**Light and sound walking toy robot with a dart cannon**

**Who it is for**
- Children from about five years, as a birthday gift. They want a robot that walks, lights up, talks and shoots without any assembly.

**What it does**
- Walks forward on smooth floors at 30 mm/s or more. Legs and arms must be seen to move.
- Lights in face, chest and shoulders; plays sounds.
- Throws a small colour picture on the floor about 0.6 m ahead.
- Fires one dart at a time at the press of a button; three darts included.

**Size and power**
- About 240 mm tall. Footprint within 215 × 140 mm, to suit the gift box.
- At most 500 g with cells.
- Three AA cells (IEC R6, up to 14.5 × 50.5 mm), 4.5 V. Walking takes no more than 1.8 W, for at least 3 hours on a set.

**Rough use**
- A child will hold a leg while it walks and turn the arms by hand. Neither may damage it.
- Stands on a 5° slope with the arms in any position.
- Survives falls from a table, 0.85 m. Dry indoor use.

**Safety (toy and electric-toy standards)**
- A dart carries at most 0.08 J, and must not fit wholly into the small-parts cylinder (31.7 mm across, 25.4 to 57.1 mm deep).
- The cannon must not fire sticks or nails.
- The cell door needs a tool, and its screw stays with it. A reversed cell must not be charged by the others.

**Business**
- 100,000 a year.
- A cheap product: cost matters more than anything except safety.
- Made by a general toy factory with a tool room, plastics moulding, decorating and hand assembly. Suppliers nearby do die casting, turning, pressing, wire forming, rubber, packaging and electronics.

**Design reasoning**

## What the brief turns into

- **Weight on the legs.** 500 g is 4.9 N, and either leg may have to take all of it.
- **Stalled leg.** Something must slip before gears or fingers suffer.
- **Turned arm.** The shoulder must give way by hand, yet rock while walking.
- **Volume.** At 100,000 a year every shell pays for a steel mould, so I spend effort on pieces that serve both sides.

## Walking without lifting a foot

| Question | Options | Choice and reason |
|---|---|---|
| How it moves | Stepping; driven wheels; sliding feet on one-way rollers | One-way rollers. The feet's inner edges lie 6 mm off the midline, so stepping needs a sideways weight shift of over 6 mm twice a cycle, and a second mechanism. Driven wheels leave the legs idle. |
| Reduction 60:1 | Worm; crown wheel and two spur stages | Crown and spurs. For 20 mN·m at the crank, a worm at about 40 % efficiency asks 0.83 mN·m of the motor; this train at about 65 % asks 0.51. |
| Cells | Upright; lying across the back | Lying. Their bay is 44 mm high. Upright it would be 55 mm, and run 8 mm into the speaker above. |
| Turned arm | Rigid link; friction ring | Friction ring. A rigid link sends the child's force into the crank. |

Two cranks, half a turn apart, have a throw of 2.5 mm. Each runs in a lever slot 20 mm above the hip, so the legs swing asin(2.5/20) = 7.2° each way. With 73.5 mm from hip to ankle, one crank turn gives 4 × 73.5 × sin 7.2° = 36.8 mm. The 18-tooth ratchets can lose up to 2.1 mm in each of two steps, which leaves 32.6 mm. At 67 rpm that is 36 mm/s.

A free ankle alone would let the robot hinge over its feet. A link 14 mm ahead of hip and ankle makes a parallelogram with each leg and holds the sole level.

Facing uphill with both arms turned back, the robot would tip over its rear rollers at an estimated 6°, and play in the links may leave only 6° − 1.3° = 4.7°. So each sole has a heel rib, 12 mm behind the rear roller and 0.5 mm over the floor, which lands after atan(0.5/12) = 2.4°. The weight lies about 125 mm up, so 125 × tan 6° = 13 mm ahead of the rear rollers. Over the ribs the robot tips at atan((13 + 12)/125) = 11.3°, which leaves 11.3° − 2.4° − 1.3° = 7.6° of slope.

## Torque from motor to floor

The motor is a 130 frame, 9,100 rpm at 6 V, so about 6,800 rpm unloaded at 4.5 V, and somewhat less behind the diode. It needs 4,000 rpm under load. The stages are 24/8, 32/8 and 40/8.

With one crank pin up and one down, 20 mN·m at the crank gives about 80 mN·m at each hip, or 80/73.5 = 1.1 N at the foot. Drag in the roller bores is about 4.9 × 0.2 × 1/6 = 0.16 N.

That drag alone would hold the robot, facing downhill, only up to about 2°; 5° asks for 4.9 × sin 5° = 0.43 N. So a small coil spring in each roller's hub presses it against the sole with 1.45 N/mm × 1.4 mm = 2 N. It rubs at radii of about 1.4 and 1.7 mm, and with a friction of 0.2 the four brake with 4 × 2 × 0.2 × 3.1/6 = 0.8 N at the floor. The rollers get no grease, not even in their bores, from which it would creep onto the brakes. A foot that rolls forward drags two of the brakes, 0.4 N, which with the bores makes at most 0.6 N of the 1.1 N. This costs walking power, so speed and the 1.8 W must be measured with the springs in.

The output wheel drives the shaft through six 45° studs on a 5 mm radius. The clutch spring presses with 1.7 N/mm × 2.8 mm = 4.8 N. On that radius this gives 24 mN·m without friction, and about 40 mN·m, the rated slip, with a friction of 0.25. But the studs climb 0.6 mm before they let go, which makes it about 48 mN·m, so the spring must be eased. The tooth force is then 48/10 = 4.8 N, and the PA6 wheel's teeth see about 4.8/(2.5 × 0.5 × 0.3) = 13 MPa.

The legs swing on a hardened 3 mm pin through the gearbox. With all the weight on one foot, 30 mm off centre, the moment at the gearbox's face is 4.9 × 21.1 = 103 N·mm, or 39 MPa. A forced leg stops on the second pin at 7.6°, 0.4° past its stride.

## Arms that rock and slip

A screw head on each leg lever rocks a shoulder lever about 10° each way. That lever grips the arm's hollow post through an O-ring, squeezed by a fifth and estimated to slip at 65 mN·m. Lugs stop the arm at 90° each way. The lamp leads pass through the post.

## A cannon that only latches its own dart

The launch spring (0.22 N/mm) gives 3.6 N after 15 mm, and releases (0.3 + 3.6)/2 × 15 = 29 mJ. The trigger's gate rises 0.8 mm into a neck near the dart's tail. The plunger's forked nose has ramps that push the gate down, so a plunger cocked with a stick can't latch.

The dart is 67 mm long. Corner to corner, the small-parts cylinder takes √(31.7² + 57.1²) = 65.3 mm, so a dart of 58 mm would exceed its depth and still fit in.

## The picture in the right hand

A plano-convex lens of 7.4 mm radius in polycarbonate has f = 7.4/0.585 = 12.6 mm. Its own skirt holds the film at the distance that is sharp at 600 mm. The forearm points 11.5° down, which meets the floor about 0.65 m ahead at mid-swing.

## Electrics and leads

A resettable fuse, the slide switch and a diode feed motor and sound. One board sits in jaws behind the gearbox, its nine sockets facing the open back. The five lamp plugs are alike and may change places. The other four fit only their own sockets. Clips and posts keep the leads off the cranks.

Ribs stand 0.7 mm over the plus contacts: a cell's pip reaches past them, a reversed cell's flat end does not. The door's M2.5 screw has a waist that turns in a 2.05 mm hole, so the thread can't fall out. It holds in a brass insert.

## Materials and how each family is made

| Pieces | Material | Process and what it asks |
|---|---|---|
| Trunk, head, arms, legs, feet, cannon | ABS | Moulded in halves, 1.3 mm walls (upper arms 1.8), draft of mostly 0.6 to 3°, stepped seams |
| Cell door, speaker strap, foot links, cannon bracket, muzzle, bezel, film holder, pod, strip, power slider | ABS | Each moulded in one piece |
| Gearbox halves, cranks, clutch plate, pinion, middle wheel, shoulder levers, rollers, plunger | Acetal | Moulded; running bores need only grease, and the rollers run dry |
| Crown and output wheels, leg levers, pawls, trigger | PA6 | Moulded; wheels and levers run against acetal partners |
| Visor, chest and shoulder lenses; hand lens | PC, smoked; tinted red | Moulded; the hand lens in polished steel |
| Tyres; darts | TPU; PP | Moulded |
| Crank shaft | Bolt steel 23MnB4 | Headed; both flats ground in one setting, so the cranks stay half a turn apart |
| Contacts | Brass, nickel plated | Stamped, tags bent over |
| Film; board | PET; FR4 | Die cut; etched and populated |
| Springs | Stainless steel; spring steel at the cells | Coiled |

One foot, one sole, one leg lever and one pair of upper-arm halves serve both sides. Motor, switch, speaker, LEDs, connectors, pins, O-rings, the door's screw and insert, and 40 tapping screws are bought.

## Building and opening it

1. Gears, shaft, motor and board are laid in one gearbox half, and the other is screwed on. Pins and cranks follow.
2. Feet are built, each roller's spring held in its hub as the roller is laid in the sole, then legs closed round lever, link and foot, and pushed on the pins.
3. Head, gearbox with legs, arms and cannon are laid in the trunk front.
4. All leads are plugged in, those of the back last, and five screws close the trunk.

The same five screws open it for repair.

## Verdicts

| Target | Verdict |
|---|---|
| About 240 mm tall | Met with the arms down: 240.0 mm, 240.8 with the trigger cocked; a left hand turned fully up reaches about 253 |
| 215 × 140 mm | Met as packed, with the arms down: about 190 × 126 mm; a left arm raised level makes it about 144 deep |
| 500 g | To be tested: budget 390 g; the pieces with cells and darts may come nearer 450 g |
| 30 mm/s | To be tested: 36 mm/s if the motor holds 4,000 rpm under load |
| Legs and arms seen to move | Met: feet travel 2 × 73.5 × sin 7.2° = 18 mm, arms rock about 10° each way |
| Largest AA cells | Met: 3 × 14.5 = 43.5 mm in 44.3 mm; 50.5 mm in 53.8 mm, springs included |
| 1.8 W, 3 hours | 4.5 V × 0.4 A = 1.8 W; about 2 Ah/0.4 A = 5 h, to be tested |
| Lights and sound | Met: four lamps besides the projector's, and a 0.5 W speaker; loudness to be tested |
| Picture at 0.6 m | Missed: the picture comes out all red, and its distance is right only at mid-swing, since the rocking arm sweeps it from about 0.3 m to far across the room |
| Held leg, turned arm | Clutch and friction ring provided, but the clutch spring must be eased; slip torques to be tested |
| 5° slope | To be tested: facing downhill, the braked rollers hold an estimated 0.8 N against 0.43 N; facing uphill with both arms turned back, it tips at an estimated 7.6°; tipping forward with both arms ahead isn't worked out yet |
| 0.85 m falls | To be tested |
| One dart at a time, three included | Met: the bore takes one; two lie beside |
| Dart energy | Met: from the plunger's stop (0.3 + 3.7)/2 × 15.5 = 31 mJ, against 80 mJ |
| Dart against the cylinder | Met: the dart's 67 mm exceed the 65.3 mm that fit in corner to corner |
| No sticks or nails | Open: a stick can't latch, but one pushed in and let go is still thrown; muzzle or plunger must be changed to prevent it |
| Cell door, reversed cell | Met: a screwdriver is needed, and the 2.5 mm thread can't drop through the 2.05 mm hole; ribs of 0.7 mm stop a flat end, not a pip of at least 1 mm |
| Low cost | Not costed: moulds, pieces and assembly at 100,000 a year must be priced before release |

Also open: the pawls rely on their own weight, so thick grease or fluff could hold them up; if trials show it, they need springs. Play in the links lets a sole tilt by an estimated 1.3°. The heel ribs clear the floor by only 0.5 mm, and may scrape on uneven tiles; if so, they must be shortened and the slope reworked. The power slider clears the moving screws beside it by only an estimated 0.3 mm with all its play; the tolerances must still be added up. Carpet is beyond it.

## Still to be done

The model below doesn't have these changes yet, and they hold up the release.

1. **Picture.** Move the projector from the hand into the head, which doesn't rock. Its room and aim there have to be worked out, and its lens and the film's base, both red, must become clear to pass every colour.
2. **Sticks and nails.** Change the muzzle or the plunger so that only the dart can push the plunger back.
3. **Clutch spring.** Ease it to slip at 40 mN·m: with a free length of 8.6 mm instead of 9.2 mm, it presses with 4.8 N at the top of the studs' climb.

design.py (build123d, millimetres) builds the pieces and their assembly, and ends with product, the parts list, where each made piece names the folder of its shop programs. Part 1 of 4:

FILE: design.py
"""Walking toy robot with lights, sound and a dart cannon: 240 high, three AA cells, one motor."""
import math
from bisect import bisect
from collections import namedtuple
from functools import cache
from itertools import accumulate

from build123d import *


# ================================================================ sizes
# The robot faces -y; its left is +x. Rows of a sculpted body: (place, from, to across it, below, above its parting, fullness).
# Fullness 2 is an ellipse, 6 nearly square; a pair gives it below and above.

# Mouldings
WALL = 1.3
RIB = 1.1
DRAFT = 1.5
PIN_DRAFT = 0.6
SHUT_DRAFT = 3  # edges of openings in which the halves of a mould shut on each other
COVE = WALL / 2  # radius of the inside corners between walls
ROOT_R = 0.35  # the same at the roots of ribs and bosses
LEAD_IN = 0.3
BORE_DEEP = 12  # of a boss
LIP = 0.6  # stepped lip in each seam
SEAM_PLAY = 0.1
REACH = 1.3  # how far a hollow runs past its parting
BURIED = 0.85  # ribs and bosses end this far under the skin
PLAY = 0.15  # round lenses and trapped pieces
RUN = 0.2  # running clearance on a diameter
CLOSE_RUN = 0.15  # the same for gears, and where play would show

# Tapping screws 2.3
SCREW_D = 2.3
SCREW_L = 8
SHORT_SCREW_L = 6
LONG_SCREW_L = 10
STUB_SCREW_L = 4
PILOT_D = 1.84
CLEAR_D = 2.6
BOSS_D = 4.6
WELL_D = 5
SLEEVE_D = 7.2
WELL_FLOOR = 1.8

# Axes, as (y, z); all lie along x
HIP = (4, 100)
ANKLE = (HIP[0], 26.5)  # plumb under the hip, so that both feet stay on one level
SHOULDER_Z = 170
LINK_AHEAD = 14  # the levelling link runs this far ahead of hip and ankle; the weight stands over the hips, not on the links
CRANK_UP = 20  # crank shaft over the hip
THROW = 2.5
PEG_UP = 41  # the screw in the leg lever whose head rocks the arm
CRANK = (HIP[0], HIP[1] + CRANK_UP)
LINK_TOP = (HIP[0] - LINK_AHEAD, HIP[1])
LINK_FOOT = (ANKLE[0] - LINK_AHEAD, ANKLE[1])
LEG_L = HIP[1] - ANKLE[1]
STRIDE = math.degrees(math.asin(THROW / CRANK_UP))
LEG_STOP = STRIDE + 0.4  # a forced leg ends against the link's pin
PEG_TURNS = [math.radians(STRIDE * way) for way in (1, -1)]
ARM_SWING = sorted(math.degrees(math.atan2(HIP[0] + PEG_UP * math.sin(t), SHOULDER_Z - HIP[1] - PEG_UP * math.cos(t)) - math.atan2(HIP[0], SHOULDER_Z - HIP[1] - PEG_UP)) for t in PEG_TURNS)
ARM_STOP = 90  # a hand can turn an arm this far each way, on a friction ring
LEVER_X = 16.5  # the leg lever's inner face
LEVER_T = 3.2
PIN_D = 3  # hip and link pins
PIN_PRESS = 0.08  # their holes in acetal are this much smaller
ABS_PRESS = 0.04  # the same in ABS
PIN_LEAD = 0.6  # chamfer of the hip pins, and of the holes that they must find
HIP_PIN_L = 60
FOOT_PIN_L = 14

# Trunk: X to the left, Y up from the floor, Z forward
TRUNK = ((99, -26, 26, 19, 20.5, 2.3), (107, -29, 29, 20, 22.5, (2.6, 2.2)), (114, -29.8, 29.8, 21, 24, (2.6, 2.1)), (123, -29.6, 29.6, 21, 24.5, (2.6, 2.1)),
         (131, -29.5, 29.5, 21, 25.5, (2.6, 2.1)), (138, -31, 31, 22, 29.5, (2.5, 2)), (147, -35.5, 35.5, 23, 35.5, (2.5, 2)), (157, -37.7, 37.7, 24, 37.5, (2.6, 2.2)),
         (168, -37.7, 37.7, 24, 37.7, (2.8, 2.4)), (176, -37.7, 37.7, 24, 36, (2.8, 2.5)), (183, -37.7, 37.7, 23, 29.5, 2.8), (189, -37.7, 37.7, 19, 19, 3.2), (195, -37.2, 37.2, 9, 8, 3.5))
CROTCH = ((86.5, -11.2, 11.2, 9, 10, 7), (88, -11.4, 11.4, 14, 15, 7), (92, -11.5, 11.5, 18, 19, 7), (100, -11.7, 11.7, 20.5, 21.8, 7), (107, -12, 12, 21, 23.3, 7))
TRUNK_TOP = 193
NECK_FLOOR = 187.8
SEAM_START = 112  # of the lip
TRUNK_OUTLINE = ((45, 80), (45, TRUNK_TOP), (21.5, TRUNK_TOP), (14.5, NECK_FLOOR))
LEG_OPENING = ((12.1, 84), (12.1, 102.4), (34, 114.6), (34, 84))
CROTCH_CHEEK = 97.3  # top of its side walls at the seam, behind the thighs
COLLAR = ((3.4, 181), (6.4, 183.5), (12.3, 183.3), (17.2, 181.7), (19.8, 185.5), (27.4, 183.7), (35.5, 184.5), (35.5, 197))
CHEST_BAND = ((12, 154), (21, 151.5), (30, 157.5), (34.8, 167), (34.8, 188))
BREASTPLATE = ((9, 166), (15.5, 170.5), (17.8, 177), (17.8, 187))
CHEST_FRAME = ((2, 144.5), (16.3, 163.5), (15, 167.6), (9.5, 168.4), (8, 167.4))
CHEST_WINDOW = ((0, 146.8), (13.8, 165))
UPPER_PLATE = ((6, 141.5), (9.3, 136.5), (19.3, 146), (20.6, 151.5), (12, 156.6))
LOWER_PLATE = ((9, 130.3), (14.6, 130), (23.3, 139), (19.6, 144.6), (17, 146), (9, 138))
FLANK_PLATE = ((25.5, 147.5), (28.5, 147), (32, 151), (34.6, 160), (33, 161), (29.5, 154), (25, 150.5))
BELLY_BOSS = ((4.2, 122), (4.2, 126.5), (7.3, 128.5), (8.2, 135.8), (5.2, 140.6))
NAVEL = (135, 9)  # z, diameter
NAVEL_STEM = ((2.6, 122), (2.6, 132))
RIB_CAGE = ((17, 143), (22.8, 137.6), (25.9, 135.5), (29.2, 133.6), (40, 135), (40, 163), (33, 163), (17, 150))
FLANK_VENTS = ((31, 141), (33.4, 145))  # x, z of their front ends
CAGE_DIMPLE = (22.8, 146.6, 3.4)
BELT = ((8, 107), (20, 109.5), (31, 113), (31, 126), (24, 123.4), (14.7, 120.2))
BELT_GROOVE = ((21, 115.6), (32, 120.2), (32, 121.2), (21, 116.6))
BELT_CLASP = ((13, 101), (14.5, 110))
BELT_SLOT = ((14.9, 121.3), (18.1, 121.9), (22.4, 124), (24, 125.9), (22.8, 127.2), (17.3, 124.4))
BUCKLE = ((4.2, 107.8), (7.3, 111.5), (7.3, 119), (4.2, 122.8))
DOTS = ((0, 173.8, 8.8), (14.8, 173.2, 7.2), (-14.8, 173.2, 7.2))  # x, z, diameter
DOT_DEEP = 0.2  # under the skin, through the breastplate
NACELLE = (24.3, 172.4, 34.8)  # the middle of its face
NACELLE_FACE = ((-4.3, -4.6), (4.3, -4.6), (4.3, 4.6), (-4.3, 4.6))
NACELLE_ROOT = ((-5.5, -6.2), (10, -5), (11.6, 10.5), (-5.2, 6.5))
NACELLE_ROOT_Z = 14
NACELLE_TAIL = ((26, 168.5), (31.5, 170.5), (33.8, 179.5), (32.7, 181.6), (24, 177))
LAMP_POD = ((21.5, 188), (36.6, 188), (36.6, 197.8), (29.5, 201.2), (21.5, 201))
LAMP_POD_DEPTH = {1: 11, -1: 5.5}
LAMP_POD_FACE = ((22.8, 195.6), (35.3, 193.8), (35.3, 197), (29.3, 199.9), (22.8, 199.8))
POD_LAMPS = ((25.3, 197.7), (31.8, 196.6))
POD_BAR = ((27.7, 195.6), (28.9, 195.4), (29.3, 199), (28.1, 199.2))
TRUNK_SCREWS = ((25, 184.5, 6), (-25, 184.5, 6), (32, 152, 0), (-32, 152, 0), (0, 91.6, 0))  # x, z, level of the joint
TRAP = (WALL + 0.35, WALL + 1.85)  # the flanges of neck, bracket and bezel lie between these depths under the skin
LEG_KEEPER = 111.2  # height of the ribs that keep the legs on their pin
NECK_HALF = 7
NECK_Y = (-10, 4)

# Back pack with the cell bay and the speaker
PACK = ((6.5, 96.5), (6.5, 108), (29.3, 108), (29.3, 162), (19, NECK_FLOOR - 0.5))
PACK_DEPTH = 40
CELL_D = 14.3  # IEC R6 (AA): 14.5 x 50.5 at most
CELL_L = 50.3
CELL_PITCH = 14.7
BAY_HALF = 27.3
BAY_Z = 132.8
BAY_HIGH = 3 * CELL_PITCH + 0.2
BAY_FLOOR = 23.4
CELL_Y = BAY_FLOOR + CELL_D / 2 + 0.05
DOOR_T = 1.6
DOOR_TOP = BAY_Z + BAY_HIGH / 2 + 0.3
DOOR_TABS = (-19, 19)
DOOR_TAB_W = 6
DOOR_SCREW_Z = 101
DOOR_SCREW = (2.5, 10)  # M2.5, captive: its thread is driven right through the door's smaller hole, in which its waist then turns
DOOR_WAIST = (1.9, 6.5)
DOOR_HOLE_D = 2.05
INSERT = (3.5, 4)  # brass, M2.5
INSERT_DEEP = 6  # under the door's face
CONTACT_T = 0.4
CONTACT_W = 8
GUARD = (0.2, 0.7)  # ribs beside each plus contact: gap to its edge, and height over its face; a cell's pip (IEC R6: 1 high at least) reaches past them
CONTACT_TAG = 3.4
CONTACT_CORNER = 0.3
SPEAKER_Z = 171
SPEAKER_Y = PACK_DEPTH - WALL - 1
SPEAKER_D = 28
SPEAKER_H = 5
STRAP_SCREW_X = 18.5
STRAP_T = 2
STRAP_Y = SPEAKER_Y - SPEAKER_H - 0.6

# Inside the chest
CHEST_LENS_Z = 26.5
CHEST_LENS_SCREWS = ((13.5, 154.5), (-13.5, 154.5))
CHEST_LED = (0, 158.5, 32)
EAR_T = 1.3  # a lens's fixing ear
BOARD = (39, 22, 1.6)
BOARD_AT = (0, 16.8, 169.5)  # behind the gearbox, its sockets toward the back
BOARD_TAB = (15, 3.5)  # above and below, trapped between the gearbox's halves
BOARD_CORNER = 1
SWITCH_AT = (14.2, -8.9, 130.5)  # its base
SWITCH_SIZE = (12.7, 6.9, 8)
SWITCH_TRAVEL = 4
SLIDER_PLAY = 0.3  # past each end of that travel
SLIDER_X = 22.5
SLIDER_T = 1.6
SLIDER_HALF = 9  # its plate lies on all four guides over the whole travel
SLIDER_RELIEF = (6, 0.5)  # its ends stand back from the crank's and the rocker's screws: from the middle, deep
SLIDER_KEEL = 1.2  # high; it runs between the ends of the guides
GUIDE_SPAN = (5.2, 6.5)  # the slider's guides, over and under the switch's middle
GUIDE_END = {1: -0.9, -1: 2}  # y of their ends in the front and the back
TAB_Y = (-2, 4)
TAB_T = 3
TAB_TIP = 35

# Helmet: as the trunk, with its own parting
HELMET_Y = -3
HELMET = ((188.2, -8, 8, 8, 19, 2.3), (190.5, -12.5, 12.5, 12, 22.5, 2.2), (197, -17.5, 17.5, 18, 24.3, 2.2), (207, -20.3, 20.3, 22, 24.3, 2.2),
          (217, -19.3, 19.3, 21.5, 22.6, 2.2), (224, -16.2, 16.2, 18, 18.5, 2.1), (229, -11.3, 11.3, 12.5, 12.8, 2), (232.2, -5, 5, 5.5, 6, 2))
VISOR = ((3.8, 199.2), (6.7, 197.4), (11.7, 199), (15.3, 203.5), (16.3, 210.5), (14.8, 214.5), (9, 216.7), (0, 217.4))
CREST = ((6.8, 223.6), (8, 227), (7.5, 236))
BROW_LAMP = ((6.2, 225), (6.2, 227.5), (4.5, 230))
CHIN = ((7.5, 188.7), (7, 193), (4.2, 199.8))
CHIN_VENT = ((3.3, 192.8), (2.7, 197.2))
EAR_Z = 211.3
EAR = ((0, 15), (7.6, 15), (7.3, 21), (6.2, 21.6), (5.7, 21.6), (5.4, 22.8), (4, 23.3), (0, 23.6))
VISOR_Z = 7
HELMET_SCREWS = ((0, 221.8), (0, 194.2))
VISOR_LED = (0, 208, 18)

# Shoulder: X outward, Y up from its axis, Z forward
SHOULDER = ((38.3, -21, 20.5, 20.5, 19, 2.3), (40.2, -23.3, 22.8, 22.5, 21, 2.3), (47, -23.6, 23.5, 23.5, 21.8, 2.3), (54, -22.5, 22, 22, 20, 2.3),
            (59, -20.3, 18.5, 19, 17, 2.2), (62.5, -14, 14, 13.5, 12, 2.2))
SHOULDER_WINDOW = ((46, -7.4), (50.6, -4), (53.8, 5), (54.2, 11.5), (51, 15.5), (44.6, 15.5), (41.8, 12.5), (41.6, -3))
SHOULDER_RIDGE = ((42, 12), (53.5, 12), (52, 27), (43.5, 27))
SHOULDER_HEEL = ((41.5, -27), (51, -27), (51.5, -13), (41.5, -13))
SHOULDER_BAND = ((55.2, -6), (57.6, -6), (57.6, 25), (55.2, 25))
LENS_BARS = (9.5, 3.8, -1.6)
SHOULDER_LENS_Z = 9
SHOULDER_SCREWS = ((46.5, -12.5, SHOULDER_LENS_Z), (46.5, 18.6, 0))
SHOULDER_LED = (47.8, 5, 16)
DOME_DROP = 3.5  # the upper arm's dome lies this far under the shoulder's axis
DOME_X = 57
DOME_R = 15
POST_R = 5
POST_BORE = 2.6
POST_END = LEVER_X + LEVER_T + 0.3
POST_FLANGE = (30.3, 33.5, 10)  # from, to, radius
JOURNAL_R = 8  # where the post passes the trunk's wall
O_RING = (7.5, 1.5)  # bore, cord; squeezed by a fifth between the post's spigot and the lever's hub
SPIGOT_R = POST_R + RUN / 2 - 0.8 * O_RING[1]
SHOULDER_LEVER_T = 1.8
SHOULDER_LEVER_TIP = (0.2, -1.6, 3.6)  # its round end passes the switch's pocket: middle, behind and over the rocker screw, and radius
GLAND = 2.2
POST_STEP = POST_END + SHOULDER_LEVER_T + GLAND
HUB_R = 6.6
HUB_END = 27.5
BEARING_RIB_X = 24
STOP_LUG = (13.5, 4)  # on the post's flange: reach, half its width
ARM_KEY = (7, 13)  # half its height and half its length
KEY_WALL = 2.2  # of the shoulder, round that key

# Upper arm: as the shoulder, from the dome's axis, leaning forward
ARM_LEAN = 22.5
ARM_WALL = 1.8
DOME = ((DOME_X + 0.1, -14.8, 14.8, 14.8, 14.8, 2), (59.5, -14.3, 14.3, 14.3, 14.3, 2), (62.5, -11.5, 11.5, 11.5, 11.5, 2), (65, -5, 5, 5, 5, 2))
ELBOW_X = 72.5
ELBOW_R = 7.4
ELBOW_DEEP = 6.8
UPPER_ARM = ((-32, ELBOW_X - ELBOW_R + 1.8, ELBOW_X + ELBOW_R - 1.8, ELBOW_DEEP - 1.5, ELBOW_DEEP - 1.5, 2.4), (-28, ELBOW_X - ELBOW_R, ELBOW_X + ELBOW_R, ELBOW_DEEP, ELBOW_DEEP, 2.6),
             (-19, ELBOW_X - ELBOW_R - 0.3, ELBOW_X + ELBOW_R - 0.3, ELBOW_DEEP, ELBOW_DEEP, 2.5), (-10, 61.5, 76, 7.2, 7.2, 2.3), (-1, 58.5, 71.5, 7.5, 7.5, 2.3), (7, 58, 66.5, 7, 7, 2.3), (11.5, 58, 63, 5, 5, 2.2))
ELBOW_PIN = 25.5  # down the upper arm: a forearm's screw boss passes through it
ELBOW_KEY = (5.4, 7)
ELBOW_RIB = 24  # reach of the ribs at its root
ARM_PEGS = ((60.6, 9.4), (66, -12.5))  # press the halves together
ARM_PEG_D = 2

# Forearms: X up, Y toward the hand, Z to the robot's left
BARREL_AT = (-77.5, -8, 146.5)
BARREL_PITCH = 11.5
BARREL = ((-5.5, -9.3, 3.5, 4.6, 12, (3, 2.8)), (-1.5, -12.8, 7, 5.6, 15.6, (3, 2.8)), (5, -14.8, 12, 8.5, 17.8, (2.4, 2.7)), (13, -16.8, 16.5, 13.3, 19.6, (2.1, 2.2)),
          (29, -18.8, 18.8, 16.6, 20.3, 2), (45, -17, 17, 15.8, 17.5, 2), (57, -13, 13, 13, 13, 2))
BARREL_END = BARREL[-1][0]
BARREL_CUFF = ((-24, 9), (12, 9), (12, 19), (15, 23), (13, 30), (-24, 30))
BARREL_RING = ((-24, 33), (14, 33), (14, 35.5), (-24, 35.5))
BARREL_STUD = ((-5, 39), (5, 39), (6.5, 44), (3.5, 50), (-3.5, 50), (-6.5, 44))
BARREL_SADDLE = ((16, 15), (24, 15), (24, 51), (13.8, 51), (15.2, 43))
BARREL_RIDGE = {1: ((19.7, -3), (20, 9.7), (25, 9.3), (32, 7.7), (37, 8.1), (43, 7.7), (43.3, -3)),  # Y, how far from the seam on each half
                -1: ((19.7, -3), (20, 7.9), (25, 7.7), (32, 6.6), (37, 7.1), (43, 7), (43.3, -3))}
STRIP = ((17.8, 18), (19.8, 18), (20.9, 25), (21.1, 32), (20.4, 40), (18.7, 47.5), (16.3, 47.5), (18.2, 40), (18.9, 32), (18.7, 25))
STRIP_HEAD = ((21.1, 38), (19.1, 48), (16.2, 48), (18.5, 38))
STRIP_PLAN = ((16, 1.9), (28, 1.9), (30.5, 2.7), (33, 2), (39.5, 2), (44.5, 3.8), (48.5, 1.3))  # Y, half its width
STRIP_KEEL = ((15.2, 26), (19.7, 26), (19.7, 34), (15.2, 34))
STRIP_FOOT = ((14.3, 25.8), (15.8, 25.8), (15.8, 34.2), (14.3, 34.2))
BARREL_SCREW = (-9, 33, 3)
BEZEL_R = 10.7
HAND_LENS_R = 3.4
OBJECTIVE = (2.2, 5, 7.4)  # the hand lens: flat back, vertex and radius of its face
PC_INDEX = 1.585
FOCAL = OBJECTIVE[2] / (PC_INDEX - 1)
THROWN_TO = 600  # to the floor ahead
SLIDE_Z = OBJECTIVE[0] + (OBJECTIVE[1] - OBJECTIVE[0]) / PC_INDEX - FOCAL - FOCAL ** 2 / THROWN_TO
SLIDE_R = 4.2
SLIDE_FLAT = 3.8  # keeps its image upright
SLIDE_FILM = (SLIDE_R - 0.05, SLIDE_FLAT - 0.15)
SLIDE_T = 0.2
SLIDE_CUP = 4
SLIDE_LAMP = SLIDE_Z - 6.5  # the flange of its LED
FOREARM_AT = (71.5, -3, 143.5)
FOREARM_PITCH = 18.5
FOREARM = ((0, -7, 7, 7, 8, 2), (4, -11, 11, 11, 12, 2), (14, -14.5, 15.5, 15, 15.5, 2), (33, -17.5, 19.5, 17.5, 18, 2.1), (47, -16.5, 18, 16, 16, 2.1), (59, -14.5, 14.5, 14, 12, 2.1))
FIST = ((55, -12, 11.5, 11.5, 8, 3), (63, -13, 11.5, 14, 5.5, 3.5), (71, -13.5, 11, 16.5, 3.4, 4.5), (77, -13.2, 10.5, 14.5, 3, 4.5), (81, -12, 9.5, 9, 3, 4.5))
THUMB = ((59, 7.5, 13.3, 7, 1, 2.5), (65, 7.5, 14.5, 9.5, 1, 2.5), (70, 7.5, 13.8, 10, 1, 2.5), (73, 7.5, 12, 7.5, 1, 2.5))
FINGER_GAPS = (-7.2, -1.3, 4.6)
FOREARM_CUFF = ((-24, 12), (9, 12), (7, 20), (12, 28), (9, 35), (-24, 35))
FOREARM_PLATE = ((16.6, 31), (24, 31), (24, 43), (16, 43))
FOREARM_GUARD = ((14, 46), (24, 46), (24, 57), (12, 57))
ELBOW_HEEL = ((-14, -1), (0.5, -1), (0.5, 1.5), (-4.5, 5.5), (-14, 5.5))  # a pad inside its end, on which the upper arm bears
FOREARM_SCREW = (-8, 34, -4)
POD = ((38, -10, 5, 1, 21, 5), (44, -12.5, 6.5, 1, 22, 5), (56, -13.5, 6.5, 1, 20.5, 5), (69, -12.8, 5, 1, 17, 5), (80, -11.8, 3.8, 1, 12, 5))
POD_PANEL = ((-8.5, 42), (2.5, 42), (3, 58), (-0.5, 63), (-0.5, 71), (-7, 71), (-7, 63), (-10, 58))
POD_CHEEK = ((48, 1), (48.5, 17.5), (53, 17), (57, 13.5), (66, 11.5), (69, 8), (69.3, 1))  # Y, Z: a plate on each flank
POD_BARRELS = (-8.2, -0.2)
POD_BARREL_Z = 6
POD_BASE = 3.4
POD_SCREW = (-3.5, 65)

# Leg: X backward, Y up from the floor, Z outward from its seam
LEG_X = 27
THIGH = ((58, -17.5, 10, 13, 13, (2.6, 2.1)), (70, -20, 11.5, 14.3, 14, (2.6, 2.1)), (80, -20.5, 13, 14.5, 13.5, (2.9, 2.1)), (90, -20.3, 14, 14, 12.2, (3.2, 2.1)),
         (98, -19.2, 14.5, 14, 10.4, (3.4, 2.1)), (102.5, -17.3, 14, 14, 8.8, (3.4, 2.1)), (106, -13.5, 12.5, 13.8, 6, (3.4, 2.1)))
SHIN = ((22, -15.5, 29, 19.5, 23, (3, 2.6)), (36, -15.8, 27.5, 19.5, 23, (3, 2.6)), (45, -15.3, 24, 18.3, 21, (2.9, 2.5)), (55, -16.5, 18, 16.3, 17.6, (2.7, 2.3)),
        (62, -19.5, 14, 15.4, 15.8, (2.6, 2.1)), (67.5, -22.3, 12.8, 15.4, 15.5, (2.5, 2.1)))
HEM = ((-30, 10), (-30, 38.6), (-13.5, 38.6), (-10.5, 34.5), (-6, 30.2), (0, 24.8), (8, 18.5), (8, 10))
THIGH_SCOOP = ((-25, 98), (-4, 110), (-25, 120))  # the inner half's front corner falls away, to pass under the trunk's edge
THIGH_PLATE = ((-25, 88.5), (-19, 88.2), (-15.5, 84), (-9, 82.3), (18, 81), (18, 110), (-25, 110))
THIGH_RIDGE = ((-25, 89.2), (-18.5, 89), (-16.3, 91), (-14.8, 100.5), (-25, 100.5))
THIGH_PAD = ((-9.5, 84.5), (2, 84.5), (4, 87), (4, 98.5), (1, 101), (-9.5, 99.5))
THIGH_VENTS = (87.5, 90.6, 93.7, 96.8)
SHIN_BAND = ((-25, 45), (-3, 44), (-3, 51.4), (-25, 52.2))
CALF_PAD = ((-7, 62), (10, 60), (19, 45), (21, 36), (8, 26), (-2.5, 31), (-8, 44))
CALF_VENTS = ((-2.5, 13, 49), (-3, 15.5, 43.4))  # from, to, height in front
CALF_VENT_FALL = 2.6
KNEE = (9, 71.5)
KNEE_R = 7.3
KNEE_FACE = {1: 16.8, -1: 18}
ANKLE_CAP = (20, 21.5)  # a dummy, like the knee's
ANKLE_R = 10.8
ANKLE_FACE = {1: 28, -1: 23.5}
CAP_T = 7.5
STUD_D = 5  # each leg half has one, on which the foot pivots
STUD_SHOULDER = (7, 15)  # its diameter, and how far from the foot's middle
STUD_L = 3.2
LEVER_SCREW = (HIP[0], 89)
LEVER_PEG = (0, 73)  # takes the lever's torque off that screw
LEVER_PEG_D = 4.6
SHIN_SCREWS = ((-11.3, 50.5, -3), (15, 49.5, -3))
LINK_T = 4
LINK_NECK = 5
LINK_GUIDE = 93  # height of the fork that holds its eye in line with the hip pin

# Foot: X across, Y backward, Z up from its seam
FOOT_X = 30
FOOT_Z = 6.5
FOOT = ((-41.3, -8.5, 8.5, 1.2, 8.5, 3), (-40.3, -12.8, 12.8, 2, 13, 3), (-36.5, -18, 18, 3.7, 19, 2.8), (-30, -21.5, 21.5, 4.5, 24.8, 2.5), (-22, -23.2, 23.2, 4.5, 27, 2.4),
        (-11, -23.7, 23.7, 4.5, 25, 2.6), (0, -23.8, 23.8, 4.5, 20, 3.2), (5, -23.8, 23.8, 4.5, 15, 3.6), (9, -23.8, 23.8, 4.5, 6.5, 4), (15, -23.6, 23.6, 4.5, 1.9, 5), (26, -22, 22, 4.5, 1.9, 5),
        (33, -18.5, 18.5, 4.3, 1.9, 5), (40, -12, 12, 3.5, 1.9, 5))
SOLE_FULLNESS = 4
TONGUE = ((-13, -7.3, 7.3, 1, 31, 6), (-10.7, -11, 11, 1, 33, 6), (-4, -14.8, 14.8, 1, 33.5, 6), (6, -15.8, 15.8, 1, 29.5, 6), (20, -15.8, 15.8, 1, 18, 6), (26, -15, 15, 1, 15, 6),
          (32, -13.6, 13.6, 1, 12.5, 6), (38, -10, 10, 1, 7.5, 5))
FOOT_BAND = ((0, -28), (10, -27.9), (17.4, -27.4), (21, -21.8), (20.8, -15), (23, -6), (23, 3), (20.5, -1.5), (15.2, -8), (15.5, -20.5), (4.5, -21.3), (0, -21.5))
TOE_BARS = ((-40.8, 13.3, 0.7), (-38, 19, 0.9))  # Y of its front, Z of its top, how far its ends sweep back
TOE_BAR_HALF = 8.5
ROLLERS = (-29.5, 26)
ROLLER_R = 6
ROLLER_W = 9
RATCHET = (18, 3.9, 4.6)  # beside the tyre: teeth, root and tip radius
RATCHET_W = 2.6
THRUST_PAD = (1.9, 0.6)  # half its width, and how far the sole's wall stands back from it, clear of the gate's scar on the ratchet
PAWL_AT = (3.4, 9.3)  # its pivot, behind and over the axle
PAWL_TIP = 122  # degrees round the ratchet, from behind over the top
PAWL_PIN_D = 2.4
PAWL_FACE = ROLLER_W / 2 + 0.35
PAWL_LIFT = 20
AXLE_D = 2
AXLE_L = 18
AXLE_KEEPER = (5, 0.7)  # the foot stands on each end of an axle with a rib, which reaches this far ahead of it and behind it
SOLE_SCREWS = ((12.5, -18, 10), (-9.3, 14, 8))
HEEL_RIB = (38, 8, 0.5)  # under the sole, it catches a robot that tips backward: its back edge, half its width, and how far it clears the floor

# Cannon: X to the left, Y backward along the bore, Z up
CANNON_AT = (-41.5, 0, 215.8)
CANNON_R = 16.3
CANNON_FRONT = -11
CANNON_REAR = 43
MUZZLE_R = 12.2
MUZZLE_FACE = -14
MUZZLE_FLANGE = MUZZLE_FACE - CANNON_FRONT - WALL - 0.5  # behind its face
MUZZLE_KEY = (11, 12.9)
CANNON_BLOCKS = ((2, 12, 17.4, 6), (-5.5, -1.5, 17.1, 4.5))  # on each side: from, to, reach, half their height
TOWER_TOP = 19.8
TOWER_STEPS = ((-8, -3, 1.6, 17.4), (-5, 8, 3.2, 18.2), (21, 26, 4.6, 18.6))  # from, to, half their width, top
MUZZLE_BARREL_L = 8.5
TRIGGER_Y = 14.7
TRIGGER_T = 2.4
TRIGGER_W = 10.2
TRIGGER_TOP = 24.2
TRIGGER_FOOT = -7
TRIGGER_SEAT = -CANNON_R - 0.1  # its spring stands on the cradle
TRIGGER_PRESS = 0.8  # down to its stop
CANNON_SCREWS = ((-10.6, 25.5, 0), (10.6, 33, 0))
CRADLE_Y = (-7, 19)
CRADLE_WRAP = 58  # degrees to each side
CRADLE_SCREW_Y = 1
DART_L = 67  # the small-parts cylinder takes 65.3, corner to corner
DART_TIP = -61
DART_STROKE = 15  # to the latch
DART_PUSH = DART_STROKE + 0.5  # to the plunger's stop
DART_KNOB_D = 3.6
DART_KNOB_L = 5
DART_NECK_D = 2
TRIGGER_RISE = (DART_KNOB_D - DART_NECK_D) / 2
DART_RIB = (4.8, 1.4)  # across, thick
FORK = (6.4, DART_KNOB_L - 0.6)  # the plunger's nose: width, and length of its prongs
SCAR_RELIEF = (1.7, 0.7)  # in the plunger's face, for the gate's scar on the dart's tail: width, depth
PLUNGER_STOP = 18
PLUNGER_COLLAR = 1.3
SPRING_SEAT = 39.5
TENON_X = (-32, -28)
TENON_HALF = 6

# Gearbox: X backward, Y up from the floor, Z to the left
MODULE = 0.5
PINION_TEETH = 8
PINION_L = 5
CROWN_TEETH = 24
MIDDLE_TEETH = 32
OUTPUT_TEETH = 40
GEAR_SLACK = 0.05
CROWN_FACE = (-4.35, -2.85, -1.65)  # its back, and root and tip of its teeth, from the motor's axis
CROWN_PLAY = 0.03  # to the ring that takes its thrust
MIDDLE_LEAN = 60  # the line from the crank to the middle wheel, forward of upright
MIDDLE_APART = MODULE * (OUTPUT_TEETH + PINION_TEETH) / 2 + GEAR_SLACK
MIDDLE = (CRANK[0] - MIDDLE_APART * math.sin(math.radians(MIDDLE_LEAN)), CRANK[1] + MIDDLE_APART * math.cos(math.radians(MIDDLE_LEAN)))
CROWN = (MIDDLE[0], MIDDLE[1] + MODULE * (MIDDLE_TEETH + PINION_TEETH) / 2 + GEAR_SLACK)
MOTOR_FRONT = CROWN[1] + 13.5
MOTOR_D = 20.1  # frame 130
MOTOR_FLATS = 15.1
MOTOR_L = 25
MOTOR_SHAFT_D = 2
MOTOR_TAIL = (10, 2)  # frame 130: diameter and height of the boss on its end cap
GEARBOX_HALF = 8.9
GEARBOX_WALL = 1.2
GEARBOX_INSIDE = GEARBOX_HALF - GEARBOX_WALL
GEARBOX_TOP = MOTOR_FRONT + MOTOR_L + 0.1 + GEARBOX_WALL
GEARBOX_Y = (-18.4, 17)
GEARBOX_NECK = 14.6  # its back, beside the motor
GEARBOX = ((-15, 95.6), (8.5, 95.6), (GEARBOX_Y[1], 111), (GEARBOX_Y[1], 152), (GEARBOX_NECK, 155), (GEARBOX_NECK, GEARBOX_TOP), (GEARBOX_Y[0], GEARBOX_TOP), (GEARBOX_Y[0], 105))
GEARBOX_SCREWS = ((-11.5, 109, 0), (10.5, 138, 0), (7.6, 161, 0))
MOTOR_RIBS = (-0.1, 6, 18)  # their tops, over the motor's face
MOTOR_VENTS = ((6.7, 16.1), (18.7, 24))  # between them, over its flats
GEARBOX_PEGS = {1: (113, 137), -1: (118, 148)}  # their heights, front and back
PEG_D = 4
GEAR_PIN_D = 2
GEAR_PIN_L = 16
SHAFT_D = 3.5
SHAFT_FLAT = SHAFT_D / 2 - 0.45  # on each end, square to the throw: the cranks go on only half a turn apart
PLATE_SEAT_D = 3.8
WHEEL_SEAT_D = 4.6
SHAFT_L = 28
CRANK_PIN_D = 5
CRANK_X = GEARBOX_HALF + 0.3
FLAT_FROM = CRANK_X + 0.3
CRANK_WEB = 14
CRANK_END = LEVER_X + LEVER_T + 0.3
CLUTCH_SEAT = -6.4  # the shaft's collar
CLUTCH_FACE = 4.7
CLUTCH_D = 13.6
CLUTCH_STUDS = (6, 5)  # count, radius

# Coil springs: wire, outside diameter, active coils, free length, fitted length
SPRINGS = {"clutch": (0.6, 6.1, 4, 9.2, -CLUTCH_SEAT),
           "launch": (0.4, 5.8, 6.5, 21.6, SPRING_SEAT - PLUNGER_STOP - PLUNGER_COLLAR),
           "trigger": (0.3, 3.8, 6, 12, TRIGGER_FOOT - TRIGGER_SEAT),
           "cell": (0.4, 4.6, 3, 7, 2 * (BAY_HALF - CONTACT_T) - CELL_L),
           "roller": (0.3, 3.2, 2, 4.4, RATCHET_W + 0.18)}  # brakes the roller, from its hub to the sole's wall

# Plugs on the board, as (X, Y) on it. The lamps' are alike, since one lamp may take another's place; each of the others fits its own socket only.
PLUG_APART = 7.7
PLUG_ROW = 7.5
PLUGS = {**{name: (PLUG_APART * column, PLUG_ROW) for column, name in enumerate(("left lamp", "visor", "speaker", "hand", "right lamp"), -2)},
         "switch": (-2 * PLUG_APART, -PLUG_ROW), "supply": (-8.3, -PLUG_ROW), "motor": (PLUG_APART, -PLUG_ROW), "chest": (2 * PLUG_APART, -PLUG_ROW)}
Series = namedtuple("Series", "socket plug amperes grams poles pitch hole size offset mated")  # offset: of the socket's middle from its pins; mated: height with the plug
SERIES = {"lamp": Series("JST B2B-PH-K", "JST PHR-2", 2, 0.12, 2, 2, 0.75, (5.9, 4.5, 6), -0.55, 8),
          "supply": Series("JST B2B-EH-A", "JST EHR-2", 3, 0.14, 2, 2.5, 1, (7.5, 3.8, 6), -0.3, 8.1),
          "switch": Series("JST B2B-ZR", "JST ZHR-2", 1, 0.06, 2, 1.5, 0.73, (4.5, 3.5, 4.5), -0.45, 5.6),
          "motor": Series("JST B3B-ZR", "JST ZHR-3", 1, 0.08, 3, 1.5, 0.73, (6, 3.5, 4.5), -0.45, 5.6),  # its middle pole is empty
          "speaker": Series("Molex PicoBlade 53047-0210", "Molex PicoBlade 51021-0200", 1, 0.05, 2, 1.25, 0.5, (4.25, 3.2, 4.2), 0.45, 5.7)}
PLUG_SERIES = {name: SERIES.get(name, SERIES["lamp"]) for name in PLUGS}
LAMP_PLUGS = [name for name in PLUGS if name not in SERIES]
LED_BORE = 3.15
WIRE_D = 0.9
WIRE_BEND = 3.5
WIRE_CLIPS = ((13, 128), (13, 150), (-17, 151))  # on the back of the cell bay, as (x, z)
WIRE_POSTS = (4, 153)  # on each side of the gearbox, as (y, z)
SPARE_DARTS = ((66, -80), (76, -66))
SPARE_DART_TURN = -135


# ---------------------------------------------------------------- shape tools
# Every moulding has its parting on its own XY plane; side is +1 or -1, the way its cavity leaves along Z.

def blended(rows, count=240):
    """Many rows on curves that pass through the given ones and never overshoot them."""
    steps = [math.hypot(b[0] - a[0], max(abs(v - u) for u, v in zip(a[1:4], b[1:4]))) for a, b in zip(rows, rows[1:])]
    rates = [[(v - u) / h for u, v in zip(a, b)] for a, b, h in zip(rows, rows[1:], steps)]
    slopes = [rates[0], *([2 * p * q / (p + q) if p * q > 0 else 0 for p, q in zip(a, b)] for a, b in zip(rates, rates[1:])), rates[-1]]
    out = []
    for i in range(count):
        s, k = i * sum(steps) / (count - 1), 0
        while k < len(steps) - 1 and s > steps[k]:
            s, k = s - steps[k], k + 1
        t, h = s / steps[k], steps[k]
        out.append([(1 + 2 * t) * (1 - t) ** 2 * a + t * (1 - t) ** 2 * h * p + t * t * (3 - 2 * t) * b + t * t * (t - 1) * h * q
                    for a, b, p, q in zip(rows[k], rows[k + 1], slopes[k], slopes[k + 1])])
    return out


def between(rows, marks, mark):
    """The row at a mark, on the straight line between its two neighbours."""
    k = min(max(bisect(marks, mark) - 1, 0), len(rows) - 2)
    t = min(max((mark - marks[k]) / (marks[k + 1] - marks[k]), 0), 1)
    return [u + (v - u) * t for u, v in zip(rows[k], rows[k + 1])]


def sunk(rows, depth, opened):
    """The rows of the surface that lies depth under the given one, or over it if depth is negative."""
    marks, pick = [r[0] for r in rows], min if depth > 0 else max
    first = marks[0] + (-1 if "start" in opened else depth)
    last = marks[-1] - (-1 if "end" in opened else depth)
    out = []
    for i in range(160):
        s = first + (last - first) * (1 - math.cos(math.pi * i / 159)) / 2
        near = [(between(rows, marks, s + depth * math.sin(t * math.pi / 40)), depth * math.cos(t * math.pi / 40)) for t in range(-20, 21)
                if depth > 0 or opened or marks[0] - 1e-6 <= s + depth * math.sin(t * math.pi / 40) <= marks[-1] + 1e-6]
        out.append([s, -pick(-r[1] - d for r, d in near), pick(r[2] - d for r, d in near), pick(r[3] - d for r, d in near), between(rows, marks, s)[4]])
    return out


def arch(row, side, base, lean, tilt, along):
    """Half a superellipse that stands on the plane Z = base; it leans in by lean, and its plane by tilt, for draft."""
    s, a0, a1, high, n = row
    middle, half, high = (a0 + a1) / 2, (a1 - a0) / 2, high - base
    lean = min(lean * high, 0.5 * half)
    point = (lambda a, b, z: Vector(a, b, side * z)) if along == "Y" else (lambda a, b, z: Vector(b, a, side * z))
    fine = []
    for k in range(201):
        turn = k * math.pi / 200
        rise = math.sin(turn) ** (2 / n) if 0 < k < 200 else 0
        fine.append((middle + (half - lean * rise) * math.copysign(abs(math.cos(turn)) ** (2 / n), math.cos(turn)), high * rise))
    run = [0, *accumulate(math.dist(p, q) for p, q in zip(fine, fine[1:]))]
    spots = [between(fine, run, run[-1] * k / 12) for k in range(13)]
    ways = [point(-lean, way * high * tilt, way * high).normalized() * (run[-1] / 12) for way in (1, -1)]
    return Edge.make_spline([point(a, s + tilt * (z + base), z + base) for a, z in spots], ways, parameters=list(range(13)), scale=False)


def closed(faces):
    solid = Solid(Shell(faces)).fix()
    return solid if solid.volume > 0 else Solid(solid.wrapped.Reversed())


@cache
def form(rows, side, depth=0, along="Y", opened=(), base=None):
    """One half of a sculpted body, lofted through rows (place, from, to across it, below, above the parting, fullness).
    With a depth: the surface so far under the skin, which reaches past the parting and past the opened ends; a negative depth stands proud."""
    fine = blended([(r[0], r[1], r[2], r[4] if side > 0 else r[3], r[5][side > 0] if isinstance(r[5], tuple) else r[5]) for r in rows])
    fine = sunk(fine, depth, opened) if depth else fine
    base = base if base is not None else -REACH if depth > 0 else 0
    run = [0, *accumulate(math.hypot(b[0] - a[0], max(abs(v - u) for u, v in zip(a[1:4], b[1:4]))) for a, b in zip(fine, fine[1:]))]
    count = min(max(round(run[-1] / 4), 14), 30)
    picked = [between(fine, run, run[-1] * k / (count - 1)) for k in range(count)]
    slope, arches = math.tan(math.radians(DRAFT)), []
    for k, row in enumerate(picked):
        a, b = picked[max(k - 1, 0)], picked[min(k + 1, count - 1)]
        steep = min(math.hypot(1, max(abs(b[1] - a[1]), abs(b[2] - a[2])) / (b[0] - a[0])), 4)
        tilt = slope * (1 - 2 * (row[0] - picked[0][0]) / (picked[-1][0] - picked[0][0]))
        arches.append(arch(row, side, base, slope * steep, tilt, along))
    skin = Shell.make_loft([Wire([a]) for a in arches]).face()
    for k in range(1, 20):  # even spans along the skin
        skin.geom_adaptor().InsertVKnot(k / 20 + 0.003, 1, 1e-9)
    edges = sorted(skin.edges(), key=lambda e: abs((e @ 0.5).Z - side * base))
    chords = [Edge.make_line(e @ 0, e @ 1) for e in edges[2:]]
    return closed([skin, Face(Wire([*edges[:2], *chords])), *(Face(Wire([e, c])) for e, c in zip(edges[2:], chords))])


def outline(points, z, grow, radius):
    """The edges of a polygon at height z, moved outward by grow, with rounded corners."""
    spots = [Vector(x, y, z) for x, y in points]
    if sum(a.cross(b).Z for a, b in zip(spots, spots[1:] + spots[:1])) < 0:
        spots.reverse()
    ways = [(b - a).normalized() for a, b in zip(spots, spots[1:] + spots[:1])]
    out = [Vector(w.Y, -w.X) for w in ways]
    spots = [p + (out[k - 1] + out[k]) * (grow / (1 + out[k - 1].dot(out[k]))) for k, p in enumerate(spots)]
    lengths = [(b - a).length for a, b in zip(spots, spots[1:] + spots[:1])]
    corners = []
    for k, p in enumerate(spots):
        bend = math.radians(ways[k - 1].get_angle(ways[k]))
        cut = min(radius * math.tan(bend / 2), 0.46 * lengths[k - 1], 0.46 * lengths[k])
        corners.append((p - ways[k - 1] * cut, p + (ways[k] - ways[k - 1]).normalized() * (cut * math.tan(bend / 4)), p + ways[k] * cut))
    edges = []
    for a, b in zip(corners, corners[1:] + corners[:1]):
        edges += [Edge.make_three_point_arc(*a)] * 1 if radius else []
        edges.append(Edge.make_line(a[2], b[0]))
    return edges


def prism(points, z0, z1, radius=0, grow=0, draft=DRAFT, level=None):
    """A polygon drawn from z0 to z1, narrowing by the draft; it has its given size at z0, or at level."""
    slope = math.tan(math.radians(draft)) * math.copysign(1, z1 - z0)
    low, high = (outline(points, z, grow - slope * (z - (z0 if level is None else level)), radius) for z in (z0, z1))
    if radius and all(abs(e.radius - radius) < 1e-6 for e in low + high if e.geom_type == GeomType.CIRCLE):  # every corner has room for the full radius
        sharp = prism(points, z0, z1, 0, grow, draft, level)
        return sharp.fillet(radius, sharp.edges().filter_by(lambda e: abs((e % 0.5).Z) > 0.1))
    sides = [Face(Wire.make_polygon([a @ 0, a @ 1, b @ 1, b @ 0])) if a.geom_type == GeomType.LINE else Face.make_surface_from_curves(a, b) for a, b in zip(low, high)]
    return closed([Face(Wire(low)), Face(Wire(high)), *sides])


def across_x(points, x0, x1):
    """A polygon of (Y, Z) drawn from x0 to x1."""
    return Solid.extrude(Face(Wire.make_polygon([(x0, y, z) for y, z in points])), (x1 - x0, 0, 0))


def box(x0, x1, y0, y1):
    return ((x0, y0), (x1, y0), (x1, y1), (x0, y1))


def flipped(points):
    return tuple((-x, y) for x, y in points)


def both(points):
    """A symmetric outline from its +X half."""
    return tuple(points) + tuple((-x, y) for x, y in reversed(points) if x)

def post(x, y, d, z0, z1, draft=PIN_DRAFT):
    """A round post or hole, d across at z1 and wider by the draft at z0."""
    at = Plane((x, y, z0), z_dir=(0, 0, z1 - z0))
    wide = d / 2 + abs(z1 - z0) * math.tan(math.radians(draft))
    return Solid.make_cone(wide, d / 2, abs(z1 - z0), at) if draft else Solid.make_cylinder(d / 2, abs(z1 - z0), at)


def turned(profile, at=(0, 0, 0), way="Z", side=0):
    """A profile of (radius, place) turned about an axis through at; with a side, only the half on that side of the parting."""
    axis, across = {"X": ((1, 0, 0), (0, 1, 0)), "Y": ((0, 1, 0), (-1, 0, 0)), "Z": ((0, 0, 1), (1, 0, 0))}[way]
    face = Face(Wire.make_polygon([Vector(at) + Vector(across) * (r * (side or 1)) + Vector(axis) * s for r, s in profile]))
    return Solid.revolve(face, 180 if side else 360, Axis(at, axis))


def joined(*solids):
    return solids[0].fuse(*solids[1:]) if len(solids) > 1 else solids[0]


ANY = (-300, 300)


def inside_corners(part, *zones):
    """The edges at which two faces of a part meet in an inside corner, and whose middle lies in one of the zones ((x0, x1), (y0, y1), (z0, z1))."""
    sides = {}
    for face in part.faces():
        for edge in face.edges():
            sides.setdefault(edge, []).append(face)
    middles = {edge: edge @ 0.5 for edge, pair in sides.items() if len(pair) == 2}
    near = [(edge, at, *sides[edge]) for edge, at in middles.items() if any(all(min(ends) < v < max(ends) for v, ends in zip(at, zone)) for zone in zones)]
    return [edge for edge, at, a, b in near if a.normal_at(at).cross(b.normal_at(at)).dot(edge % 0.5) < -0.3]


def rounded_end(solid, side, radius):
    """A prism with the edges of its end on that side rounded."""
    return solid.fillet(radius, solid.faces().sort_by(Axis.Z)[-(side > 0)].edges())


def relief(rows, side, high, *patches, **how):
    """Raised panels: what the patches cover of a body, high above its skin."""
    return list((form(rows, side, -high, **how) & joined(*patches)).solids())


def recess(rows, side, deep, *patches, **how):
    """Cutters for sunk panels: what the patches cover of a body, down to deep under its skin."""
    return list((joined(*patches) - form(rows, side, deep, **how)).solids())


def rim(rows, side, depth, z0, z1, **how):
    """The outline of a body on its parting, depth inside the skin, drawn from z0 to z1: a seam's lip or its rebate."""
    flat = form(rows, side, depth, base=0, **how).faces().filter_by(Plane.XY)[0]
    return Solid.extrude(flat.translate((0, 0, z0)), (0, 0, z1 - z0))


def lip(rows, side, **how):
    return rim(rows, side, WALL / 2 + SEAM_PLAY / 2, side * 0.5, -side * LIP, **how)


def rebate(rows, side, **how):
    return rim(rows, side, WALL / 2 - SEAM_PLAY / 2, -side * 0.5, side * (LIP + SEAM_PLAY), **how)


@cache
def beyond(inside, side):
    return Solid.make_box(500, 500, 80, Plane((-250, -200, 0.3 if side > 0 else -80.3))).cut(inside)


def within(inside, side, *features):
    """Ribs and bosses, cut off where they are buried in the wall."""
    return list((joined(*features) - beyond(inside, side)).solids())


def rib(x0, x1, y0, y1, top, side, root=45):
    """A rib of that size at its top, which thickens toward the wall on that side."""
    return prism(box(x0, x1, y0, y1), side * root, top, draft=PIN_DRAFT, level=top)


def bore(x, y, d, level, side, deep=BORE_DEEP):
    """A blind hole with a lead-in, d across at its mouth on that level, which narrows toward that side."""
    profile = ((0, -0.5), (d / 2 + LEAD_IN + 0.5, -0.5), (d / 2, LEAD_IN), (d / 2 - deep * math.tan(math.radians(PIN_DRAFT)), deep), (0, deep))
    return turned([(r, side * z) for r, z in profile], (x, y, level))


def lead_in(x, y, d, level, side):
    """The chamfer at the mouth of a hole that runs from that level toward that side."""
    return post(x, y, d - 0.2, level - side * 0.1, level + side * (LEAD_IN + 0.1), 45)


def boss(x, y, level, side, hole=PILOT_D, d=BOSS_D, deep=BORE_DEEP):
    """A screw boss that stands from the wall on that side to the level of the joint."""
    return post(x, y, d, side * 45, level) - bore(x, y, hole, level, side, deep)


def sleeve(x, y, level, side):
    return post(x, y, SLEEVE_D, side * 45, level)


def well(x, y, level, side):
    """The counterbore and clearance hole in a sleeve."""
    return post(x, y, WELL_D, side * 46, level + side * WELL_FLOOR) + post(x, y, CLEAR_D, level + side * (WELL_FLOOR + 0.5), level - side, 0)


def rod(r, start, end, at=(0, 0, 0), way="X", side=0):
    return turned(((0, start), (r, start), (r, end), (0, end)), at, way, side)


def half_space(side):
    return Solid.make_box(500, 500, 80, Plane((-250, -200, 0 if side > 0 else -80)))


def lamp_socket(x, y, mouth, top):
    """A tube in which a 3 mm LED is glued by its dome."""
    return post(x, y, 5.4, top, mouth) - bore(x, y, LED_BORE, mouth, 1)


def lens_body(rows, proud, window, radius, foot, lamp, **how):
    """A curved pane on a skirt that stands at foot, with a socket for its lamp."""
    pane = form(rows, 1, -proud, **how) & prism(window, foot, 45, radius, draft=1, level=foot + 10)
    hollow = form(rows, 1, 1.5 - proud, **how) & prism(window, foot - 1, 45, radius / 2, -1.3, 1, foot + 10)
    return pane - (hollow - lamp_socket(*lamp, 46))


def lens_window(window, radius, foot):
    return prism(window, foot - 0.5, 45, radius, PLAY, 1, foot + 10)


def lens_ear(x, y, toward, foot, reach):
    """A flat ear round a screw at (x, y), which runs reach toward a point on the lens."""
    way = (Vector(*toward) - Vector(x, y)).normalized()
    across = Vector(-way.Y, way.X) * 2.8
    corners = [Vector(x, y) + way * s + across * t for s, t in ((-2.8, -1), (reach, -1), (reach, 1), (-2.8, 1))]
    return prism([(p.X, p.Y) for p in corners], foot, foot + EAR_T, 2.55) - post(x, y, CLEAR_D, foot - 1, foot + 3, 0)


# ================================================================ trunk
def nacelle(hand, depth=0):
    """The streamlined boss beside an outer chest dot."""
    x, y, z = NACELLE
    rings = [Wire(outline([(hand * (x + u), y + v) for u, v in corners], level, -depth, 3.4 - depth))
             for corners, level in ((NACELLE_ROOT, NACELLE_ROOT_Z), (NACELLE_FACE, z - depth))]
    return Solid.make_loft(rings, ruled=True)


def trunk_outline(side, depth=0):
    return prism(both(TRUNK_OUTLINE), -side * 2, side * 45, 2, -depth, level=0)


def bay(grow=0):
    """The bay for three AA cells, sunk into the back."""
    room = prism(box(-BAY_HALF, BAY_HALF, BAY_Z - BAY_HIGH / 2, BAY_Z + BAY_HIGH / 2), -PACK_DEPTH - 2, grow - BAY_FLOOR, 0, grow, PIN_DRAFT, -BAY_FLOOR)
    if grow:  # its back stands free only along the top
        return room.fillet(COVE + grow, room.faces().sort_by(Axis.Z)[-1].edges().sort_by(Axis.Y)[-1:])
    reach = CELL_PITCH + CONTACT_W / 2 + 0.3
    seats = room & prism(box(-35, 35, BAY_Z - reach, BAY_Z + reach), -45, 0, draft=0)  # the contacts stand in the corners at its ends
    return room.fillet(COVE, room.edges().filter_by_position(Axis.Z, -PACK_DEPTH, 0)) + seats


@cache
def trunk_inside(side, depth):
    parts = [form(TRUNK, side, depth, opened=("start", "end")) & trunk_outline(side, depth),
             form(CROTCH, side, depth, opened=("end",)),
             prism(LAMP_POD, -side * (REACH + 0.4), side * (LAMP_POD_DEPTH[side] - depth), 2.5 - depth, -depth, level=0)]
    if side > 0:
        return joined(*parts, nacelle(1, depth + 0.3), nacelle(-1, depth + 0.3))
    pack = prism(both(PACK), REACH + 0.2, depth - PACK_DEPTH, 2.5 - depth, -depth, PIN_DRAFT, 0)
    under_door = prism(box(-35, 35, 94, DOOR_TOP + 1), -45, DOOR_T + depth - PACK_DEPTH, draft=0)
    return joined(*parts, pack - under_door) - bay(depth)


def leg_openings(side):
    return [prism(p, -side * 2, side * 30, draft=PIN_DRAFT, level=0) for p in (LEG_OPENING, flipped(LEG_OPENING))]


def hip_gap(side):
    """Trims the crotch's side walls, so that the mould shuts under the belt at a slant."""
    _, x0, x1, back, front, _ = TRUNK[0]
    return prism(box(x0 - 1, x1 + 1, CROTCH_CHEEK, LEG_OPENING[1][1] - 0.2), -side * 2, side * ((front if side > 0 else back) - 3.5), draft=SHUT_DRAFT, level=0)


def trunk_notches(side):
    """Openings in the seam: shoulder posts, neck, the bracket's tenon and the power slide."""
    low, z, slot = -side * 2, SWITCH_AT[2], (SWITCH_TRAVEL + TAB_T) / 2 + SLIDER_PLAY
    depth = lambda ys, play: side * (max(-side * y for y in ys) + play)
    return [*(rod(JOURNAL_R + PLAY, *sorted((hand * POST_FLANGE[0], hand * 41)), (0, SHOULDER_Z, 0)) for hand in (1, -1)),
            *(rod(HUB_R + PLAY, *sorted((hand * 22, hand * HUB_END)), (0, SHOULDER_Z, 0)) for hand in (1, -1)),
            prism(box(-NECK_HALF - PLAY, NECK_HALF + PLAY, NECK_FLOOR - 3, NECK_FLOOR + 1), low, depth(NECK_Y, PLAY), draft=SHUT_DRAFT, level=depth(NECK_Y, 0)),
            prism(box(TENON_X[0] - PLAY, TENON_X[1] + PLAY, TRUNK_TOP - 2.5, TRUNK_TOP + 1), low, side * (TENON_HALF + PLAY), draft=SHUT_DRAFT, level=side * TENON_HALF),
            prism(box(25.5, 32, z - slot, z + slot), low, depth(TAB_Y, PLAY), draft=SHUT_DRAFT, level=depth(TAB_Y, 0))]


def trunk_ribs(side):
    """Bearings of the shoulder levers' hubs, thrust faces for the posts' flanges, and sockets for the gearbox's pegs."""
    face, (_, thrust, r) = side * (abs(GEARBOX_Y[side < 0]) + 0.1), POST_FLANGE
    return [*(rib(*sorted((hand * BEARING_RIB_X, hand * (BEARING_RIB_X + WALL))), SHOULDER_Z - HUB_R - 2.5, SHOULDER_Z + HUB_R + 2.5, side * 0.4, side) for hand in (1, -1)),
            *(rib(*sorted((hand * (thrust + 0.3), hand * 39)), SHOULDER_Z - r - 1, SHOULDER_Z + r + 1, side * (LIP + 0.3), side) for hand in (1, -1)),
            *(boss(0, z, face, side, PEG_D + 0.15, PEG_D + 2.6) for z in GEARBOX_PEGS[side])]


def arm_stops():
    """Ribs in the back, over and under each post, on whose ends the post's lug lands."""
    (x, _, r), (reach, half) = POST_FLANGE, STOP_LUG
    return [rib(*sorted((hand * x, hand * 39)), *sorted((SHOULDER_Z + up * (r + 0.4), SHOULDER_Z + up * reach)), -half - 0.02, -1) for hand in (1, -1) for up in (1, -1)]


def slider_guides(side):
    """Two ribs on whose edges the power slider's plate runs, and on whose ends its keel."""
    return [rib(SLIDER_X + SLIDER_T + RUN, 31, *sorted(SWITCH_AT[2] + up * s for s in GUIDE_SPAN), -GUIDE_END[side], side) for up in (-1, 1)]


def wire_clip(x, z):
    """Two ribs on the back of the cell bay, between which a lead is pressed."""
    floor = WALL - BAY_FLOOR
    return [prism(box(*sorted((x + way * 0.5, x + way * 2)), z - 2, z + 2), floor - 0.5, floor + 2.5, draft=0) for way in (1, -1)]


def trunk_seam(side, depth, z0, z1):
    return rim(TRUNK, side, depth, z0, z1, opened=("start", "end")) & prism(both(((45, SEAM_START), *TRUNK_OUTLINE[1:])), -3, 3, 2, -depth, 0)
